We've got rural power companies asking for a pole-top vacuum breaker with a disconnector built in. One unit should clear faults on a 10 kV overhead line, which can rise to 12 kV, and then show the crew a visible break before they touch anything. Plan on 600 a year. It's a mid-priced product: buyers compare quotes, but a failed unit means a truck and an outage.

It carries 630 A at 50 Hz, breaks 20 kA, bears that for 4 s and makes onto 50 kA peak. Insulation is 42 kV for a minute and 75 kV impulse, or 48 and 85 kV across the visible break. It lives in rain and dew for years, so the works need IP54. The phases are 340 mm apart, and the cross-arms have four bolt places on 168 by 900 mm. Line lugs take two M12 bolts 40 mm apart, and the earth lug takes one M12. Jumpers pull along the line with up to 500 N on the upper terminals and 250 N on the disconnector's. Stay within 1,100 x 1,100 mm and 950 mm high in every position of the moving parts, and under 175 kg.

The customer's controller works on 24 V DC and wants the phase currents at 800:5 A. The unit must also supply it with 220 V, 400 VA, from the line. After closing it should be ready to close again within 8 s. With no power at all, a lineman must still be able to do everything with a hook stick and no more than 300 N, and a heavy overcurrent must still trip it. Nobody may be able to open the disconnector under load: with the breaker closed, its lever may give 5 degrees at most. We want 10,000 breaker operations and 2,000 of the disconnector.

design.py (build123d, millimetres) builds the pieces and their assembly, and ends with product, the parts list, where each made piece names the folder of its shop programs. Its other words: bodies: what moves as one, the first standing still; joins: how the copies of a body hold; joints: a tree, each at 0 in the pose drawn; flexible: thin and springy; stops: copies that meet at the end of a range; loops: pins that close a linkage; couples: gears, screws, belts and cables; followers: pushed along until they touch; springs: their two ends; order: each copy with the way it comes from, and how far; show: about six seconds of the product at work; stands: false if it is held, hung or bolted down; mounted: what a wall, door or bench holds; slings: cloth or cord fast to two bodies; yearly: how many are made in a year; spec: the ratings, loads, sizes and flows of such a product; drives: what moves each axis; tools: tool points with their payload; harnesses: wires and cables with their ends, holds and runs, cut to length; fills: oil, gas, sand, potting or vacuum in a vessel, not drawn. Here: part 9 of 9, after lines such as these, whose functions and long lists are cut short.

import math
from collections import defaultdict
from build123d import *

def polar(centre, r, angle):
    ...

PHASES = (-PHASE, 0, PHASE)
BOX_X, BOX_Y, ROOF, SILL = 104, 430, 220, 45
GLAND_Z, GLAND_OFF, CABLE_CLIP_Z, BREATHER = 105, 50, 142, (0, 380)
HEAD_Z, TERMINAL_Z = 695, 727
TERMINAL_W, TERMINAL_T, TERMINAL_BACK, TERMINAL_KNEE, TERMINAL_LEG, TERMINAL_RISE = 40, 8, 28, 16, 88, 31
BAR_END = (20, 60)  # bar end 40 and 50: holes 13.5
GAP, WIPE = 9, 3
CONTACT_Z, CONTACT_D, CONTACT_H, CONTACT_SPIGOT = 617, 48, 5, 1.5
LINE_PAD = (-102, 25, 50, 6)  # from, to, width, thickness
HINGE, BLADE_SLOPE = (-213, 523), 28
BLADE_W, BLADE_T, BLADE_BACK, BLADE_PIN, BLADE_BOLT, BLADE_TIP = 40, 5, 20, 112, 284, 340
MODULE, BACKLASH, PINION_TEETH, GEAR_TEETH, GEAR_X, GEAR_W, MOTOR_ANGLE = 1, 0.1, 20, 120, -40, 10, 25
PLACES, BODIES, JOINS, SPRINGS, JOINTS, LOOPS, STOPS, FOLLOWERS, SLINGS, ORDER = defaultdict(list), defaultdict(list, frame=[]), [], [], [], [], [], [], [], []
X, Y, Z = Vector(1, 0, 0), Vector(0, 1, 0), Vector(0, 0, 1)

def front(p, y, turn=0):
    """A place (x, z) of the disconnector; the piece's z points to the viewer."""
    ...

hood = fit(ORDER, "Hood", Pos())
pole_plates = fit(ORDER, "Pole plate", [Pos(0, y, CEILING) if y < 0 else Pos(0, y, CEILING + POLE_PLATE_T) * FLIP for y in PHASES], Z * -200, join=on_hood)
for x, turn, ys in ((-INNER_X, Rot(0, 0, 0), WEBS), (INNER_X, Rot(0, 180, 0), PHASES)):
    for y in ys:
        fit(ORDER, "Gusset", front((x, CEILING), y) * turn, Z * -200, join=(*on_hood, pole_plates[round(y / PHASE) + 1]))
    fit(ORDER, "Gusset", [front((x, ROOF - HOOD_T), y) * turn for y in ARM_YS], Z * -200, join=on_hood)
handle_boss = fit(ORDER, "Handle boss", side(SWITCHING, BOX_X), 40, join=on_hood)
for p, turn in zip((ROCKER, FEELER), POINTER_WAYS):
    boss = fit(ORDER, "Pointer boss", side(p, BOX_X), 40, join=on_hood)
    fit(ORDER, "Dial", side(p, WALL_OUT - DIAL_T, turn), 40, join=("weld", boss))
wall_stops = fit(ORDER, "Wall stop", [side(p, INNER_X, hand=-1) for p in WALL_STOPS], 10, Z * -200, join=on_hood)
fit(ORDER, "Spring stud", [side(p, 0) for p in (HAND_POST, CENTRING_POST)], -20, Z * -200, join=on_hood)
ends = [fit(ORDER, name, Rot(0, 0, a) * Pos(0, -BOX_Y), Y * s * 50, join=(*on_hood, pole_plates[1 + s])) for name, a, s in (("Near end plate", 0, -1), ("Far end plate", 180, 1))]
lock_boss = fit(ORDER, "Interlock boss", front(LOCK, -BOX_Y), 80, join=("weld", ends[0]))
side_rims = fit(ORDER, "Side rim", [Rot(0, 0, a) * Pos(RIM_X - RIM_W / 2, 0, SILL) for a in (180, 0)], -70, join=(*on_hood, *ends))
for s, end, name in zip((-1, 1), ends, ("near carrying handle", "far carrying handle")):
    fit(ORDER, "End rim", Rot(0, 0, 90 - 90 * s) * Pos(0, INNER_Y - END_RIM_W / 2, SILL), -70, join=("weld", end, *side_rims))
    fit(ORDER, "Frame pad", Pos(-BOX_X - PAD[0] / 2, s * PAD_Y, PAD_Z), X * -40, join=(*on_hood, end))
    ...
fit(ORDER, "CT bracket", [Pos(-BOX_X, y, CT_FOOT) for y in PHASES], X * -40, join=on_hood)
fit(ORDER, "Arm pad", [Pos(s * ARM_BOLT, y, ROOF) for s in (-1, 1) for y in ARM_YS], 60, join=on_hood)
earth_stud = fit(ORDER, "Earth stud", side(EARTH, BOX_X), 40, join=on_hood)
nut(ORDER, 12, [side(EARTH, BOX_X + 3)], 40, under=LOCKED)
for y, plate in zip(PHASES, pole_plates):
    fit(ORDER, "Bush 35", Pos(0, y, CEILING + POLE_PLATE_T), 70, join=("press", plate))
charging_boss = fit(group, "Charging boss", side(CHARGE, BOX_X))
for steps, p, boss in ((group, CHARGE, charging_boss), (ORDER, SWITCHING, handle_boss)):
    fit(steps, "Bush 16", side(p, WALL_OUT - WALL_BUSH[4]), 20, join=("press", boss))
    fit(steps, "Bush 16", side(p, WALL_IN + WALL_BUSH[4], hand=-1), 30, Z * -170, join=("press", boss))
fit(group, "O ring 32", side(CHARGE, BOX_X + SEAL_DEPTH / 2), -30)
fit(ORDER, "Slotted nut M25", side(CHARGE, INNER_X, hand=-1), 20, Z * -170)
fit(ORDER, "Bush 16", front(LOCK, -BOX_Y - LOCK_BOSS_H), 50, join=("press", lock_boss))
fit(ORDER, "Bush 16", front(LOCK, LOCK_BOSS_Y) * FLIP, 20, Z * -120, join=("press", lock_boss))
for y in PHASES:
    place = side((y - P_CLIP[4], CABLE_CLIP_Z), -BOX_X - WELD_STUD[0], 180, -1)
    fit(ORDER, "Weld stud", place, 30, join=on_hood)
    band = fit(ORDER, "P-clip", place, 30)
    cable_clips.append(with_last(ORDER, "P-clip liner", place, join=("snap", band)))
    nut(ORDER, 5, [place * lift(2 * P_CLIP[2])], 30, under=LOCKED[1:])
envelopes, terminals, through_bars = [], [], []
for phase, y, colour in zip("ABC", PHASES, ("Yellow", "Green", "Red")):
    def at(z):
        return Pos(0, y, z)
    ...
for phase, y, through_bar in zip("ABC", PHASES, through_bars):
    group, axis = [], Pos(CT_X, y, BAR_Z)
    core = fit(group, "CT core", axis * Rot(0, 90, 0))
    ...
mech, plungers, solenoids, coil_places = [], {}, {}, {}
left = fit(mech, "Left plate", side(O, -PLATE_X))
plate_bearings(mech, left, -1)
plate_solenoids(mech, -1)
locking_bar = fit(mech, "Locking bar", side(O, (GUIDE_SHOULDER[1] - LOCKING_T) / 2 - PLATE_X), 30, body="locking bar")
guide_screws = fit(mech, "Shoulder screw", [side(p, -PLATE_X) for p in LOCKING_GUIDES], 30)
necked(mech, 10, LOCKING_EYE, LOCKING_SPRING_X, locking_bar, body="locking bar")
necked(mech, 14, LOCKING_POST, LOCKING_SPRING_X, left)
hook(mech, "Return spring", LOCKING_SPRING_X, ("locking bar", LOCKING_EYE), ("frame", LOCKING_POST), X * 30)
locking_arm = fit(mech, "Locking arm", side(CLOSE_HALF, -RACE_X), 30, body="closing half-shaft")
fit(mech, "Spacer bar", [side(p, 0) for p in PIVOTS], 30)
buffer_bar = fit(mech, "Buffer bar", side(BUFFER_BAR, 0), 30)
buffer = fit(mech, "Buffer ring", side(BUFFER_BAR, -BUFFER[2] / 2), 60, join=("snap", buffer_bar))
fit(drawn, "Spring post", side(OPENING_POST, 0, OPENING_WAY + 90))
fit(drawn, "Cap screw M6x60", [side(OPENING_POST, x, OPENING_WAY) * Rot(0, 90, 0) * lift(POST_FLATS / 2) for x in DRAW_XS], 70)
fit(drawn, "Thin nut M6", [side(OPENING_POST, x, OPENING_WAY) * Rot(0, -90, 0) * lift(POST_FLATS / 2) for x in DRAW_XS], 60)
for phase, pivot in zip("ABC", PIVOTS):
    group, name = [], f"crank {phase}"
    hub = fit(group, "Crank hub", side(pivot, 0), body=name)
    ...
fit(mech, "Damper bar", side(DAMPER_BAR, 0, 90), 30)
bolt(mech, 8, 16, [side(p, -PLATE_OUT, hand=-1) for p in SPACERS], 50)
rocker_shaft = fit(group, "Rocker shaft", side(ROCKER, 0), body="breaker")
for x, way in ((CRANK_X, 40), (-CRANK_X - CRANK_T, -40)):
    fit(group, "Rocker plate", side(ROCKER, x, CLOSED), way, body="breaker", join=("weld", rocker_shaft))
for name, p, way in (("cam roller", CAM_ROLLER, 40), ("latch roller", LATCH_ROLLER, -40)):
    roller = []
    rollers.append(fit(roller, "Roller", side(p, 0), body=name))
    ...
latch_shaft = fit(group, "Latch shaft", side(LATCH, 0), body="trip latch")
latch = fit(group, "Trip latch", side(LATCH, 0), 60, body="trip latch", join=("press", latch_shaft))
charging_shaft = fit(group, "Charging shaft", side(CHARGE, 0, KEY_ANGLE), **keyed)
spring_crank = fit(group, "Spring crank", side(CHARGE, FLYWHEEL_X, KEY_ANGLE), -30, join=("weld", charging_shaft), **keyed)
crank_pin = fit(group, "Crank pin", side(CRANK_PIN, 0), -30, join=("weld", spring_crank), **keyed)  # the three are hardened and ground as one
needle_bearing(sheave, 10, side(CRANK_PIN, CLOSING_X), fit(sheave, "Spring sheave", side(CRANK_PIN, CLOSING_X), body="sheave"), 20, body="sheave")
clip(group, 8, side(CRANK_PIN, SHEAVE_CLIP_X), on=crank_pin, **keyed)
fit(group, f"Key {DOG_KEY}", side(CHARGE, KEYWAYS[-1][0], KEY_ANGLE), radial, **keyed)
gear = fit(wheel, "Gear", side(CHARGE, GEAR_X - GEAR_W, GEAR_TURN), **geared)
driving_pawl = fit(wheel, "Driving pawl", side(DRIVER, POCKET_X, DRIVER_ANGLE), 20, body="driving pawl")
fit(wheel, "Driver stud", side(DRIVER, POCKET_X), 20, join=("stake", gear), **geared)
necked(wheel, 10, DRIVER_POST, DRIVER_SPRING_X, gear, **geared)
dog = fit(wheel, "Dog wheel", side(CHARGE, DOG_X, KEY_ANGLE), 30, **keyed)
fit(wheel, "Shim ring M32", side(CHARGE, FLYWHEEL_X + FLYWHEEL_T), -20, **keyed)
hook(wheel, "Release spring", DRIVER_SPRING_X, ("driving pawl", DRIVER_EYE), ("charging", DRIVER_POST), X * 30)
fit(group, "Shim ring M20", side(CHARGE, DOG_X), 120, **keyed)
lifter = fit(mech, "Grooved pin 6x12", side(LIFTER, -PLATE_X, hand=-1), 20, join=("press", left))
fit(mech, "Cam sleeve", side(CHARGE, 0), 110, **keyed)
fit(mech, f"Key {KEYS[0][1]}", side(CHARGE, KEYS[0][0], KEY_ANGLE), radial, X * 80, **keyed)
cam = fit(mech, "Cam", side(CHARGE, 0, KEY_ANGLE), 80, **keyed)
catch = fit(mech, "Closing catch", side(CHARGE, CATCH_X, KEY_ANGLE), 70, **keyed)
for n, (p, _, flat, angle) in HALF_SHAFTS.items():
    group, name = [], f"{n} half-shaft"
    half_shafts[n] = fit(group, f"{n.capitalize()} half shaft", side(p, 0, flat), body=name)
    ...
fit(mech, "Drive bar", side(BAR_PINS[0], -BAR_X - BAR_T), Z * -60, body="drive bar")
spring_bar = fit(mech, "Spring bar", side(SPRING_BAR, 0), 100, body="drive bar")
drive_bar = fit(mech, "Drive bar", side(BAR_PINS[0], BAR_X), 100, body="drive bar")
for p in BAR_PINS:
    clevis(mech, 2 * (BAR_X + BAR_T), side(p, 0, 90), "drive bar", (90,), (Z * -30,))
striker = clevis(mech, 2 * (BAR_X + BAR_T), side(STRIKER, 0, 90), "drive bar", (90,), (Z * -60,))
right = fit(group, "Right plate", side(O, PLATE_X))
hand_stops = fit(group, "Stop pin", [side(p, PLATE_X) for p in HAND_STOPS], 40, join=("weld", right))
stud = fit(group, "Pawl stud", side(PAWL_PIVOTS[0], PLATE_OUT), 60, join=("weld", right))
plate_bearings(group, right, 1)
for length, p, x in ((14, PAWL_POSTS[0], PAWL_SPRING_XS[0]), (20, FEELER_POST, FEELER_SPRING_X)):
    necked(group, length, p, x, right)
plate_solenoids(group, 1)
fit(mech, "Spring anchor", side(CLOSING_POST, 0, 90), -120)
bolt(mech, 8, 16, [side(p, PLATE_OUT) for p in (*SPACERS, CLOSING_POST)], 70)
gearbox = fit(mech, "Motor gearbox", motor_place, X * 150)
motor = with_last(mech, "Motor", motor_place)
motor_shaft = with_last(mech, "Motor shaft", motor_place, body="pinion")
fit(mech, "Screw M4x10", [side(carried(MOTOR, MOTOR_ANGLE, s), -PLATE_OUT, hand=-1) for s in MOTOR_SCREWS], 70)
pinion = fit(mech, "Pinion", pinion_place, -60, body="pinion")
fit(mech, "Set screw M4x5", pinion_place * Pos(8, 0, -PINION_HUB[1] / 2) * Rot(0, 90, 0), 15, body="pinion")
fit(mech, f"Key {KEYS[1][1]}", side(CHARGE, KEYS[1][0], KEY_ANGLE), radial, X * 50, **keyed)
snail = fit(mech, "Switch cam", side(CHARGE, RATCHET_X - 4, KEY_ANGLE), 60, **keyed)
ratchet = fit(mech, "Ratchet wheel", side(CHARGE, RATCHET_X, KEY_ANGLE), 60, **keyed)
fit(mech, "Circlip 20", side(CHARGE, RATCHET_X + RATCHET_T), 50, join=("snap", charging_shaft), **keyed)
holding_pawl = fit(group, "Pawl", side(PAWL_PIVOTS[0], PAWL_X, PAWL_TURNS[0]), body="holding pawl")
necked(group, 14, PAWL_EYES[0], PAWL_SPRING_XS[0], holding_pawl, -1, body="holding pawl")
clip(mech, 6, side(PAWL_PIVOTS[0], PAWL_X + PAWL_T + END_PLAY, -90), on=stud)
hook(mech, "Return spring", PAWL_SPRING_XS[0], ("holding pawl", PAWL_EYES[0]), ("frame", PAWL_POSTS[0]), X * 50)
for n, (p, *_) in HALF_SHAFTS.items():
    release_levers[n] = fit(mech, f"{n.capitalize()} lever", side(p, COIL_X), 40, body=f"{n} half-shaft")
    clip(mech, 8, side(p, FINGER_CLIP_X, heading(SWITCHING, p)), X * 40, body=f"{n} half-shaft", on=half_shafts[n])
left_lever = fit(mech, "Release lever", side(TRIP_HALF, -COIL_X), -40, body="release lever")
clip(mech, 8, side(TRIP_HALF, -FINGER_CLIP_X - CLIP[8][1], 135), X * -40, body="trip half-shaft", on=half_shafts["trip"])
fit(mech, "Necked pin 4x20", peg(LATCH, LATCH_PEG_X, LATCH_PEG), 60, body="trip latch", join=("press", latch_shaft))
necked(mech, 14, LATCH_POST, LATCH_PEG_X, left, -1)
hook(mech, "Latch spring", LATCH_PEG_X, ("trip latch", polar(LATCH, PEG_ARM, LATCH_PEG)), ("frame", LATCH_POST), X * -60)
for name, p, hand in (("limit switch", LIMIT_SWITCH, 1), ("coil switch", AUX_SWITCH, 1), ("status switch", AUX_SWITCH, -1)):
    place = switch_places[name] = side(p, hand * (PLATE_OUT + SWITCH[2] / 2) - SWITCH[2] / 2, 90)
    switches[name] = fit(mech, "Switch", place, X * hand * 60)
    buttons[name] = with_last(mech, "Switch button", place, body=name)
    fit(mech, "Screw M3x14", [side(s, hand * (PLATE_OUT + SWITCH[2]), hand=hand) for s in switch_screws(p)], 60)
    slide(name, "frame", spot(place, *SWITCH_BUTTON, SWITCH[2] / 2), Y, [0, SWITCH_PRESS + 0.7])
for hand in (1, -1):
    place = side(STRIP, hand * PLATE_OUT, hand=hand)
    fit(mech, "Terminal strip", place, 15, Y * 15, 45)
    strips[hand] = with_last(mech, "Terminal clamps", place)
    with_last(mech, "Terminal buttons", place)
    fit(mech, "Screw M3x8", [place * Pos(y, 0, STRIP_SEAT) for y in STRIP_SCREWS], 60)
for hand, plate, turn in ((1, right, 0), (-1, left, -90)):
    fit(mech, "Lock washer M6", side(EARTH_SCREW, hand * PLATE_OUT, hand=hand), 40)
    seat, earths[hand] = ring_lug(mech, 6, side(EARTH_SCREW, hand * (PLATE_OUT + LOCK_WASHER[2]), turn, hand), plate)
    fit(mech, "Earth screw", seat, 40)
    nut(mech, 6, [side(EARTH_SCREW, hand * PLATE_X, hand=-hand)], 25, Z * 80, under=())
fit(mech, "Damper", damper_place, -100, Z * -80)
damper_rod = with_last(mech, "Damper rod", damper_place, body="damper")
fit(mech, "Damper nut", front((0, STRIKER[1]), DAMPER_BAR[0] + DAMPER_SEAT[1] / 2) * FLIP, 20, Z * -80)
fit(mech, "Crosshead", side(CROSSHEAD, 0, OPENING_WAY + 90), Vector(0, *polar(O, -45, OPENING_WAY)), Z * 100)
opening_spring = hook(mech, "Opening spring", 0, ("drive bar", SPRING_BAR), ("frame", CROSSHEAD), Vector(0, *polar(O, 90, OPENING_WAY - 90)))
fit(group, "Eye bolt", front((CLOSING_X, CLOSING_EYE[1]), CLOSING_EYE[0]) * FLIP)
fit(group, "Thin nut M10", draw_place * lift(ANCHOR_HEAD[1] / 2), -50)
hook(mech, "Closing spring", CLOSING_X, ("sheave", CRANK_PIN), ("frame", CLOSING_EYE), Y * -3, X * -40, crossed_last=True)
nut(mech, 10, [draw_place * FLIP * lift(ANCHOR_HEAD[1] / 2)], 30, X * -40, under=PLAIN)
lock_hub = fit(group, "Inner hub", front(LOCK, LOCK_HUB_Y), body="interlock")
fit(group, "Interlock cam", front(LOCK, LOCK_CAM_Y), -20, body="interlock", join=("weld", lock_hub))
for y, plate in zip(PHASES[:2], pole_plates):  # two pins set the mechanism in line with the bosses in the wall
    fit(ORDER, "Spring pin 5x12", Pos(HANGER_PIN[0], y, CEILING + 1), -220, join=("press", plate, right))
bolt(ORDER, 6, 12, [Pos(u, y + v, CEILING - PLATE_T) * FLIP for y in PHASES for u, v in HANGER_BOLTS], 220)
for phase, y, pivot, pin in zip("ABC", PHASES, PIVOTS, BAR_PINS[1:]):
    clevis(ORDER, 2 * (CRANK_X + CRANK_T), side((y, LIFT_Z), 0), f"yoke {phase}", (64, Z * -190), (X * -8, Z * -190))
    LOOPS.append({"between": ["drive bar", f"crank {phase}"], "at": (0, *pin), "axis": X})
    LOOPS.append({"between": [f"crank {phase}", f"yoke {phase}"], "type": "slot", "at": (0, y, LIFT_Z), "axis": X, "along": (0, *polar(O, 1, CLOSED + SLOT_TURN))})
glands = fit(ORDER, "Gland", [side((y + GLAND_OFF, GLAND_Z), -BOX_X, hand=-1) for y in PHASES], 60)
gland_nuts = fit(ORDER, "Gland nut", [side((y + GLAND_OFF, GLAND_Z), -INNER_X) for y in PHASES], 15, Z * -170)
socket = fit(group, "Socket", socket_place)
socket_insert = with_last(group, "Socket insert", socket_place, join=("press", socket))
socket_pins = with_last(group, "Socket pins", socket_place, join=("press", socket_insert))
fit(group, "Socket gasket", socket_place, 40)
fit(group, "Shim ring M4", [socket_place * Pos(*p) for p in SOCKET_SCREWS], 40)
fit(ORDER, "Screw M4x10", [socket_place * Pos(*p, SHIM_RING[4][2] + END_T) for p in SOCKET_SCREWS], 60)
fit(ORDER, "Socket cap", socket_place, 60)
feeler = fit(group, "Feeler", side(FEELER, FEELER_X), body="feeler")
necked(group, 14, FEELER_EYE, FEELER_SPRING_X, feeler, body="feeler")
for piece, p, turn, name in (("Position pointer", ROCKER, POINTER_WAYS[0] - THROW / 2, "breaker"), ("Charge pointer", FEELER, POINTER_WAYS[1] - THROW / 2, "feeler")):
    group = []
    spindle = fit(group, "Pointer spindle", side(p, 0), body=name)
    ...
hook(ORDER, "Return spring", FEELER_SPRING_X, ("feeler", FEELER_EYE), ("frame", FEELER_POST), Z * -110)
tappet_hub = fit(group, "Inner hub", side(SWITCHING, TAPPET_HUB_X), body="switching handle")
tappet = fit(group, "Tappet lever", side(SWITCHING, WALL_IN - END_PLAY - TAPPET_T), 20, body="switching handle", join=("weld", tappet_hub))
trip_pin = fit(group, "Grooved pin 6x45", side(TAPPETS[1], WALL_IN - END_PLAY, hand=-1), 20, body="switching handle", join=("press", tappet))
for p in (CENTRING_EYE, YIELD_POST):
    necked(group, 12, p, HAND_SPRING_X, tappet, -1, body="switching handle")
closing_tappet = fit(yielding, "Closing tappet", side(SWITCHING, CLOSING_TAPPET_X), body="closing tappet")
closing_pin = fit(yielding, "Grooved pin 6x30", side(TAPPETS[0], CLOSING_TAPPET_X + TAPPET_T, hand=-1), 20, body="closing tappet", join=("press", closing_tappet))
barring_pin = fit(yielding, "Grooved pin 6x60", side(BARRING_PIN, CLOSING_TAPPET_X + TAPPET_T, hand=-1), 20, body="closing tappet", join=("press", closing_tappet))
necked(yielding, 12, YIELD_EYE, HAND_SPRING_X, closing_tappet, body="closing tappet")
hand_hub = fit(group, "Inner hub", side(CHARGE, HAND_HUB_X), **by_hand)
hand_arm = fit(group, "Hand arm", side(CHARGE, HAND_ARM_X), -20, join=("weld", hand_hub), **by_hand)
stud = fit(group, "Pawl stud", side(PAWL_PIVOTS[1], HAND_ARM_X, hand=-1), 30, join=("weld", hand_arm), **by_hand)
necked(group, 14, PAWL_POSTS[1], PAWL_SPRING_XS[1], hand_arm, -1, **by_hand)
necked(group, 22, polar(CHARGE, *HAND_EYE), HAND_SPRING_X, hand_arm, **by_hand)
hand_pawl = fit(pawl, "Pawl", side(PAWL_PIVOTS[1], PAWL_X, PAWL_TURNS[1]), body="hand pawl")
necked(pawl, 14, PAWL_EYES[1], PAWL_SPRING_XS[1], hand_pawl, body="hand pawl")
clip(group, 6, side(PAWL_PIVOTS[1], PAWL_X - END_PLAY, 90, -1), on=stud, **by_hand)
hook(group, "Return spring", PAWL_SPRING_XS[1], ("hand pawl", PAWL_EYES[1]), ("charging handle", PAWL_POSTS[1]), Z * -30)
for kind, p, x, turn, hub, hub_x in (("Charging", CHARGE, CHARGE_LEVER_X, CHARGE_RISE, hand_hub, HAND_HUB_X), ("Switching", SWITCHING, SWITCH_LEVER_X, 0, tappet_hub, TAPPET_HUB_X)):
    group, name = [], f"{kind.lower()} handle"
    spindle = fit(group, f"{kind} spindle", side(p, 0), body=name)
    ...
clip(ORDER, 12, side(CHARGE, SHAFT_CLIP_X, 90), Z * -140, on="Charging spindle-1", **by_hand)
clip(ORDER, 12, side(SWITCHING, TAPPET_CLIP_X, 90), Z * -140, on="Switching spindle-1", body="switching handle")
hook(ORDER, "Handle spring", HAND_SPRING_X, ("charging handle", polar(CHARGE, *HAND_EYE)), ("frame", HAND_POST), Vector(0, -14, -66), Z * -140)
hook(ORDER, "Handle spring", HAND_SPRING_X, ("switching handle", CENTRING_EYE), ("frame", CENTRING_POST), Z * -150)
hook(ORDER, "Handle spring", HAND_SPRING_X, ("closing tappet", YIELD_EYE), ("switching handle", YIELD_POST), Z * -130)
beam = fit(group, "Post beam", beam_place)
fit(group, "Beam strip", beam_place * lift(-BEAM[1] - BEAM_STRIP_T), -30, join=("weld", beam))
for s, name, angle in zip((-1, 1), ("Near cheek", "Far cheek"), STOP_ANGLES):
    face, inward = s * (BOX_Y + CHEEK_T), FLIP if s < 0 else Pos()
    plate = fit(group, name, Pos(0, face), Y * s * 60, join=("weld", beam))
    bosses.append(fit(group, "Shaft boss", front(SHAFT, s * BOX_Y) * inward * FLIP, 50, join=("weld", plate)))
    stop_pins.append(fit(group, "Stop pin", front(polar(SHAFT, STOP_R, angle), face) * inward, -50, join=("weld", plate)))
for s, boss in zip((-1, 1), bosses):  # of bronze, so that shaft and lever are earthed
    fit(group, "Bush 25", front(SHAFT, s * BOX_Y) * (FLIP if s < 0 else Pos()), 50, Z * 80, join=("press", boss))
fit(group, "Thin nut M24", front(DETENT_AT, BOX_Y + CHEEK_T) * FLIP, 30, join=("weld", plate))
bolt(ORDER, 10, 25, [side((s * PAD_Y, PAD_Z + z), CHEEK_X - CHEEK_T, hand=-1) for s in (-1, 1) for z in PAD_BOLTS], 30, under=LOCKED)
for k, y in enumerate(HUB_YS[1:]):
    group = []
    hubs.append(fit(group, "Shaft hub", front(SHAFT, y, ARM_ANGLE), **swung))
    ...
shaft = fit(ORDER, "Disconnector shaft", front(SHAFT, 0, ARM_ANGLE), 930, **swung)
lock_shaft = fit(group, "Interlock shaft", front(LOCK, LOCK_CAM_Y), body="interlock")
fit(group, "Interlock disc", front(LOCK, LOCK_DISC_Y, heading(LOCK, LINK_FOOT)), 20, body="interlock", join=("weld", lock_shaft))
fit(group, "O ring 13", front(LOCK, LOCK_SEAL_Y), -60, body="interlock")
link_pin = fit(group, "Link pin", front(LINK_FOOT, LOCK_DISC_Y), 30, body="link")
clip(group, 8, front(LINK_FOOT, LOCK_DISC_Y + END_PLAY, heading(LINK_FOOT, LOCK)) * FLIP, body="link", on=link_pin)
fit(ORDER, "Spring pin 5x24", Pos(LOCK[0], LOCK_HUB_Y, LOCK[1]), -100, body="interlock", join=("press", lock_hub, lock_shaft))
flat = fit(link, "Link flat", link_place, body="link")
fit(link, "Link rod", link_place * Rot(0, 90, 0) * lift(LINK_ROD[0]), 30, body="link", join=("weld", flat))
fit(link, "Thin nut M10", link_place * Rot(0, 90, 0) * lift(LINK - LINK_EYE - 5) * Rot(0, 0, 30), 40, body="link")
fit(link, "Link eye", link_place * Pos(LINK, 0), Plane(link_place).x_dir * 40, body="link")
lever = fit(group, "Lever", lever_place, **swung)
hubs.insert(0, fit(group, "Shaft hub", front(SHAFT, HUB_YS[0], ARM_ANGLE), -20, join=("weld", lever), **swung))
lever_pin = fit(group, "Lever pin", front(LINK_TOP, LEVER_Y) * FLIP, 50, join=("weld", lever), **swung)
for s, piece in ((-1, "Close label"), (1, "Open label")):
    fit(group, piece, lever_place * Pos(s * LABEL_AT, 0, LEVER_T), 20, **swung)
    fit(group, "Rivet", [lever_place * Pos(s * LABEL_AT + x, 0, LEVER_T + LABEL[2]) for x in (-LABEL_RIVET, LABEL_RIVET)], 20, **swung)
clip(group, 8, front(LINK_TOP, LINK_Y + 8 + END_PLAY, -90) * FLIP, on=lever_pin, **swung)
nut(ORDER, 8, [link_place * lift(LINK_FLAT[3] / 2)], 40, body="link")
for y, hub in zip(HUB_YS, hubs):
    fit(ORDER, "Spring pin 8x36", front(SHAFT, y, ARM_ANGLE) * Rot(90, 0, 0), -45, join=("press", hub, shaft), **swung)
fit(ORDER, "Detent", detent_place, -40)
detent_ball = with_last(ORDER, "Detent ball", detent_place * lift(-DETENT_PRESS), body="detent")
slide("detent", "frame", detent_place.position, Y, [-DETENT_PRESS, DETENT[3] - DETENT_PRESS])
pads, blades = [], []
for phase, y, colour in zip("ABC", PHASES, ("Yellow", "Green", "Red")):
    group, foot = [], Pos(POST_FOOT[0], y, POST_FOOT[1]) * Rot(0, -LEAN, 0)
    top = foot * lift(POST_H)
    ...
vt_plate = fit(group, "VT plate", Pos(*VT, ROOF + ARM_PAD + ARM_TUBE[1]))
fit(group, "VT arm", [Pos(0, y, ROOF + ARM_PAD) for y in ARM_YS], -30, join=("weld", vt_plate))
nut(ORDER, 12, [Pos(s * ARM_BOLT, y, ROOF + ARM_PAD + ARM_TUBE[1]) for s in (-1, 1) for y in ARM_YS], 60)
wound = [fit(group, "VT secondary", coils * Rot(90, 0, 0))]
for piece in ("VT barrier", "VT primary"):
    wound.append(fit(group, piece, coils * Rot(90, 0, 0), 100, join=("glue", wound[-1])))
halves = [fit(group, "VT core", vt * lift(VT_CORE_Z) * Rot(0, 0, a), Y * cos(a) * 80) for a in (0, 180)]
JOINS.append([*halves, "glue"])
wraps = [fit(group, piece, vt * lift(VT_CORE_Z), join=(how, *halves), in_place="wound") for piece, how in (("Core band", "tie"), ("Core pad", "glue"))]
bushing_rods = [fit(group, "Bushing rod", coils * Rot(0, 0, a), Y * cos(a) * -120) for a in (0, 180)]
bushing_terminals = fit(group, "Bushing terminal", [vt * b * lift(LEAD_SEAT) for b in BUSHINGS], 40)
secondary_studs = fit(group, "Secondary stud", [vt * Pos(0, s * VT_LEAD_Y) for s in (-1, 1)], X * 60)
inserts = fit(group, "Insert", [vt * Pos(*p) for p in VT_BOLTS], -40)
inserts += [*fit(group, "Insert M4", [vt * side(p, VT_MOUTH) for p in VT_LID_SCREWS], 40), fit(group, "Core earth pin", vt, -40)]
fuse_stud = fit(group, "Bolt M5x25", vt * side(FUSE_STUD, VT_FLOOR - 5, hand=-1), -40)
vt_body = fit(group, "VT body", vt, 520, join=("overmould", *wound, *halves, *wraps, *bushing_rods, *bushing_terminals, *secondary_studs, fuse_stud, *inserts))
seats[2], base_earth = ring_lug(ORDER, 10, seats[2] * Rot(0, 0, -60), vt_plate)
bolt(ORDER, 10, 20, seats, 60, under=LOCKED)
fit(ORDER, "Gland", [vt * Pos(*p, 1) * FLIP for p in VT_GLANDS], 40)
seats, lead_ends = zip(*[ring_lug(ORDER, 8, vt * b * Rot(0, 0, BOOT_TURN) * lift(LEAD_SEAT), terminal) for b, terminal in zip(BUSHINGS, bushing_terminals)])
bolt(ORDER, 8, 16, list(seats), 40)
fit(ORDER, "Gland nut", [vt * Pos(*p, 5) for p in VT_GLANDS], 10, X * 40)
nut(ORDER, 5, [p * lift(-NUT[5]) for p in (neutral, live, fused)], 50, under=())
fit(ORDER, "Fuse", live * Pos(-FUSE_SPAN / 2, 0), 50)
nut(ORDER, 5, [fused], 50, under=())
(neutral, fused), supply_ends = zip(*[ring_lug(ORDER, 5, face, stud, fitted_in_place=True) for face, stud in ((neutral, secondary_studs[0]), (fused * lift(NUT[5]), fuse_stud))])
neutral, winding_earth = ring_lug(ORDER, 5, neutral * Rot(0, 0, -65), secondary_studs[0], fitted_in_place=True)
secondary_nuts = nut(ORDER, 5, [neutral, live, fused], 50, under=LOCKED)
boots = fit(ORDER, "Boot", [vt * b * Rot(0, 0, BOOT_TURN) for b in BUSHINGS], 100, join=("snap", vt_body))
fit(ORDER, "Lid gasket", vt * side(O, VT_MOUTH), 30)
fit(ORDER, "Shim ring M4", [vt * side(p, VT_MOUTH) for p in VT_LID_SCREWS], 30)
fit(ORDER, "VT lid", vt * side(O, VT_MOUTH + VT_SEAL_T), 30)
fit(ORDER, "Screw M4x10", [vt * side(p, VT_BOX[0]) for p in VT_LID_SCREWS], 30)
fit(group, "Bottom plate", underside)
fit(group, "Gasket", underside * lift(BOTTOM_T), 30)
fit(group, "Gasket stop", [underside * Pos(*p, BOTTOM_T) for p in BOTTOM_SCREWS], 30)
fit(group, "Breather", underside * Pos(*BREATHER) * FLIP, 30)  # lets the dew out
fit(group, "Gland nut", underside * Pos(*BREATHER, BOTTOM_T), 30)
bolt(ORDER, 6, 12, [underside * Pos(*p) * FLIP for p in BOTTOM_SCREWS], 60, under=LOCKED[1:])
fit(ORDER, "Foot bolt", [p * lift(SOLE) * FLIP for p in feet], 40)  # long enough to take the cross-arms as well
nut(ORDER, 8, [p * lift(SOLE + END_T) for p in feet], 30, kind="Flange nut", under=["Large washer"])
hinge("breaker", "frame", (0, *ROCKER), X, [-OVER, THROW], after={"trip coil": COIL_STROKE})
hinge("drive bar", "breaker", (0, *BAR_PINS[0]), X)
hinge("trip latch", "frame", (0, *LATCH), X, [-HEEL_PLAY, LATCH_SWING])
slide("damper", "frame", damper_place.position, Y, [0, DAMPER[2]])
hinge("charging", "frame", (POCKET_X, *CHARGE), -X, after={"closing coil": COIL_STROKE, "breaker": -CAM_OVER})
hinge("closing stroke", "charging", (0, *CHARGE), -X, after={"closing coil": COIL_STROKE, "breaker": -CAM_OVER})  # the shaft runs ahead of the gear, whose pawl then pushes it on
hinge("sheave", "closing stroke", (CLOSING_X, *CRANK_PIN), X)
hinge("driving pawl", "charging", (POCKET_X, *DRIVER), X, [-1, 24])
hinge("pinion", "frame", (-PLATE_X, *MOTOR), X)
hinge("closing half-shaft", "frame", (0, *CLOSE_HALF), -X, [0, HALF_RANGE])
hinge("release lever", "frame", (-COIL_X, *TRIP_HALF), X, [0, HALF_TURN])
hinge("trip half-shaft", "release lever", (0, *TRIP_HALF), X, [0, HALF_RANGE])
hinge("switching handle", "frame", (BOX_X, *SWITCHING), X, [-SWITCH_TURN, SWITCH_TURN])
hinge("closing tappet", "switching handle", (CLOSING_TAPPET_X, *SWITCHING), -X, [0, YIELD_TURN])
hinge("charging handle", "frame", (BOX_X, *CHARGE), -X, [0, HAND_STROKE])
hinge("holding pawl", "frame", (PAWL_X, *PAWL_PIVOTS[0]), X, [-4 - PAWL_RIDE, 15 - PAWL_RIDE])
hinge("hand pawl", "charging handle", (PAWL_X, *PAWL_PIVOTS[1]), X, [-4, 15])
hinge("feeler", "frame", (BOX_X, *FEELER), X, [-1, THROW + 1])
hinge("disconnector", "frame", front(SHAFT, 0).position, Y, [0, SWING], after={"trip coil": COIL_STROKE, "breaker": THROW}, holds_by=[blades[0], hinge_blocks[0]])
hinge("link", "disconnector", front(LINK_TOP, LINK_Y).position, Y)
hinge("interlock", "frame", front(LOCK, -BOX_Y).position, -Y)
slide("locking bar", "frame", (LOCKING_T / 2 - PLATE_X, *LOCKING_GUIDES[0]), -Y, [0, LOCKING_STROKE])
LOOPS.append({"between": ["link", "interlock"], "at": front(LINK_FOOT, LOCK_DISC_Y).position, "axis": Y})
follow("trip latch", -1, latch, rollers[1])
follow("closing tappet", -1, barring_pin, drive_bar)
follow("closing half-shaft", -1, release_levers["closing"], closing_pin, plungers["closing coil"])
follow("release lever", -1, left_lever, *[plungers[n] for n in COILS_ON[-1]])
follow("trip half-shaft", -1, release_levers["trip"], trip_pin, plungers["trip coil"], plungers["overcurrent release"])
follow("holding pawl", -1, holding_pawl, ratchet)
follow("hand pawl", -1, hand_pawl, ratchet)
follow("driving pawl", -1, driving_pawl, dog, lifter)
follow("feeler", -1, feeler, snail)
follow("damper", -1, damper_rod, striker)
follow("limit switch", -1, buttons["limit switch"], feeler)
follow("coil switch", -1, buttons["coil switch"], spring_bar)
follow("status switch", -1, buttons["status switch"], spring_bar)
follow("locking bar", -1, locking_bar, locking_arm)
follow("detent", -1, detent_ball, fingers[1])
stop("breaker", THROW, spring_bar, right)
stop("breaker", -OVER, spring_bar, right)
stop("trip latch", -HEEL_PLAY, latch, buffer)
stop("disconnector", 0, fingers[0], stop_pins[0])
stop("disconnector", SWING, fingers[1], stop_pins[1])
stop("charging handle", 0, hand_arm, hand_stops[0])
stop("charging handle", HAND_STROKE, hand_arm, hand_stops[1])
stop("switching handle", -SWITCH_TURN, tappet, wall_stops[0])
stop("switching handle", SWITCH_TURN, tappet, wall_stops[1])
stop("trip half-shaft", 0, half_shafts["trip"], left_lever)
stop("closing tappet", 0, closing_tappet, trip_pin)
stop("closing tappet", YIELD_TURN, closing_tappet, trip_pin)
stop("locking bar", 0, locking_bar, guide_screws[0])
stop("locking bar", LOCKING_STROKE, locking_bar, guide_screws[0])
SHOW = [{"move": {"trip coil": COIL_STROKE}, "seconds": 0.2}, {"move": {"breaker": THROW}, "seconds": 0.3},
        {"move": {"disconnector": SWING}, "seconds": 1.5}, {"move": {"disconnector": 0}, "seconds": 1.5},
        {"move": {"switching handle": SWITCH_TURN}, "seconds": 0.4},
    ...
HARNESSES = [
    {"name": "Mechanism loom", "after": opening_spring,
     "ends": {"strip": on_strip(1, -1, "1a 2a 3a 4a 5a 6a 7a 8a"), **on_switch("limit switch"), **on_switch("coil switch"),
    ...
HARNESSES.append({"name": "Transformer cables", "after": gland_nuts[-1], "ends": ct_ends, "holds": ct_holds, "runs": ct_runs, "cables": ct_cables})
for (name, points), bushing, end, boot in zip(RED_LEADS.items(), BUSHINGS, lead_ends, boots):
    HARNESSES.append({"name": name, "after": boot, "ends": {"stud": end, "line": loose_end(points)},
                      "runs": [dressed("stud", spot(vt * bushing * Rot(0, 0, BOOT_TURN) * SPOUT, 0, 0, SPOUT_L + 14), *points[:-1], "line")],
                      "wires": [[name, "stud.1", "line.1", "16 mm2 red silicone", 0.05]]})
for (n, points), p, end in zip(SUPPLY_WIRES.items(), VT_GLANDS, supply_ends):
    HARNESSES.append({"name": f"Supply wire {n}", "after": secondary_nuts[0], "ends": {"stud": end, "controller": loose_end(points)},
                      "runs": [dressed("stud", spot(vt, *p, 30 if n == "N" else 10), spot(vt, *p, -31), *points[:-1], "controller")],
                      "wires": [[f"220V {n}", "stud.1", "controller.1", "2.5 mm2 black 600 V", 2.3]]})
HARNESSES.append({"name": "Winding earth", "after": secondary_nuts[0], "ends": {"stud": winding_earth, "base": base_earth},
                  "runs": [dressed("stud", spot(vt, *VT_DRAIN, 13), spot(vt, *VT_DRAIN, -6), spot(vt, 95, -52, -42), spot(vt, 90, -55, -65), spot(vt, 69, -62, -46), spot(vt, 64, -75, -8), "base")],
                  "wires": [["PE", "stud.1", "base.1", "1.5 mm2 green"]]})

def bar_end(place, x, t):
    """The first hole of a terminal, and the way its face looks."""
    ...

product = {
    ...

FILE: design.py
    "bodies": BODIES,
    "joins": JOINS,
    "joints": JOINTS,
    "loops": LOOPS,
    "stops": STOPS,
    "followers": FOLLOWERS,
    "springs": SPRINGS,
    "slings": SLINGS,
    "couples": [{"follows": "pinion", "drive": "charging", "ratio": GEAR_TEETH / PINION_TEETH, "between": [pinion, gear]}],
    "drives": [{"joint": "charging", "by": [gearbox, motor_shaft], "rated": 29, "peak": 58, "speed": 50, "brake": False},
               *[{"joint": n, "by": [solenoids[n], plungers[n]], "rated": 16 if "release" in n else 20, "peak": 40, "speed": 500, "brake": False} for n in solenoids]],
    "tools": [{"on": "Contact-1", "at": (0, PHASES[0], CONTACT_Z), "payload_kg": 0}, {"on": blades[0], "at": front(polar(HINGE, -BLADE_TIP, BLADE_SLOPE), PHASES[0]).position, "payload_kg": 0}],
    "fills": [{"in": e, "of": "vacuum", "litres": 0.3} for e in envelopes],
    "order": ORDER,
    "show": SHOW,
    "harnesses": HARNESSES,
    "stands": False,
    "mounted": ends,
    "spec": {"volts": 12000, "amps": 630, "hz": 50, "ka": 20, "bil_kv": 75, "watts_lost": 180, "cooling": "AN", "ip": "IP54",
             "size": [960, 965, 775],
             "grams": 136000,
             "mates": [*[[t, "bar end 40", *bar_end(Pos(TERMINAL_KNEE, y, TERMINAL_Z) * Rot(0, -TERMINAL_RISE, 0), TERMINAL_LEG - BAR_END[0], TERMINAL_T)] for t, y in zip(terminals, PHASES)],
                       *[[pad, "bar end 50", *bar_end(place, LINE_PAD[0] + BAR_END[0], LINE_PAD[3])] for pad, place in zip(pads, PLACES["Line pad"])],
                       [earth_stud, "stud M12"], *[[hood, "gland hole M12", (-BOX_X, y + GLAND_OFF, GLAND_Z), -X] for y in PHASES]],
             "swap": {"pull": Z, "grip": "Lifting lug-1", "release": "four flange nuts on the feet", "live": False, "tools": True},
             "work": [{"drive": "disconnector", "by": "arm", "out": "blade A", "travel": 57}, {"drive": "breaker", "by": "spring", "out": "yoke A", "travel": GAP + WIPE}],
             "loads": [{"on": terminals[0], "newtons": 500, "way": X}, {"on": pads[0], "newtons": 250, "way": -X}, {"joint": "disconnector", "newtons": 250}, {"joint": "charging handle", "newtons": 250}, {"joint": "switching handle", "newtons": 250}]},
}
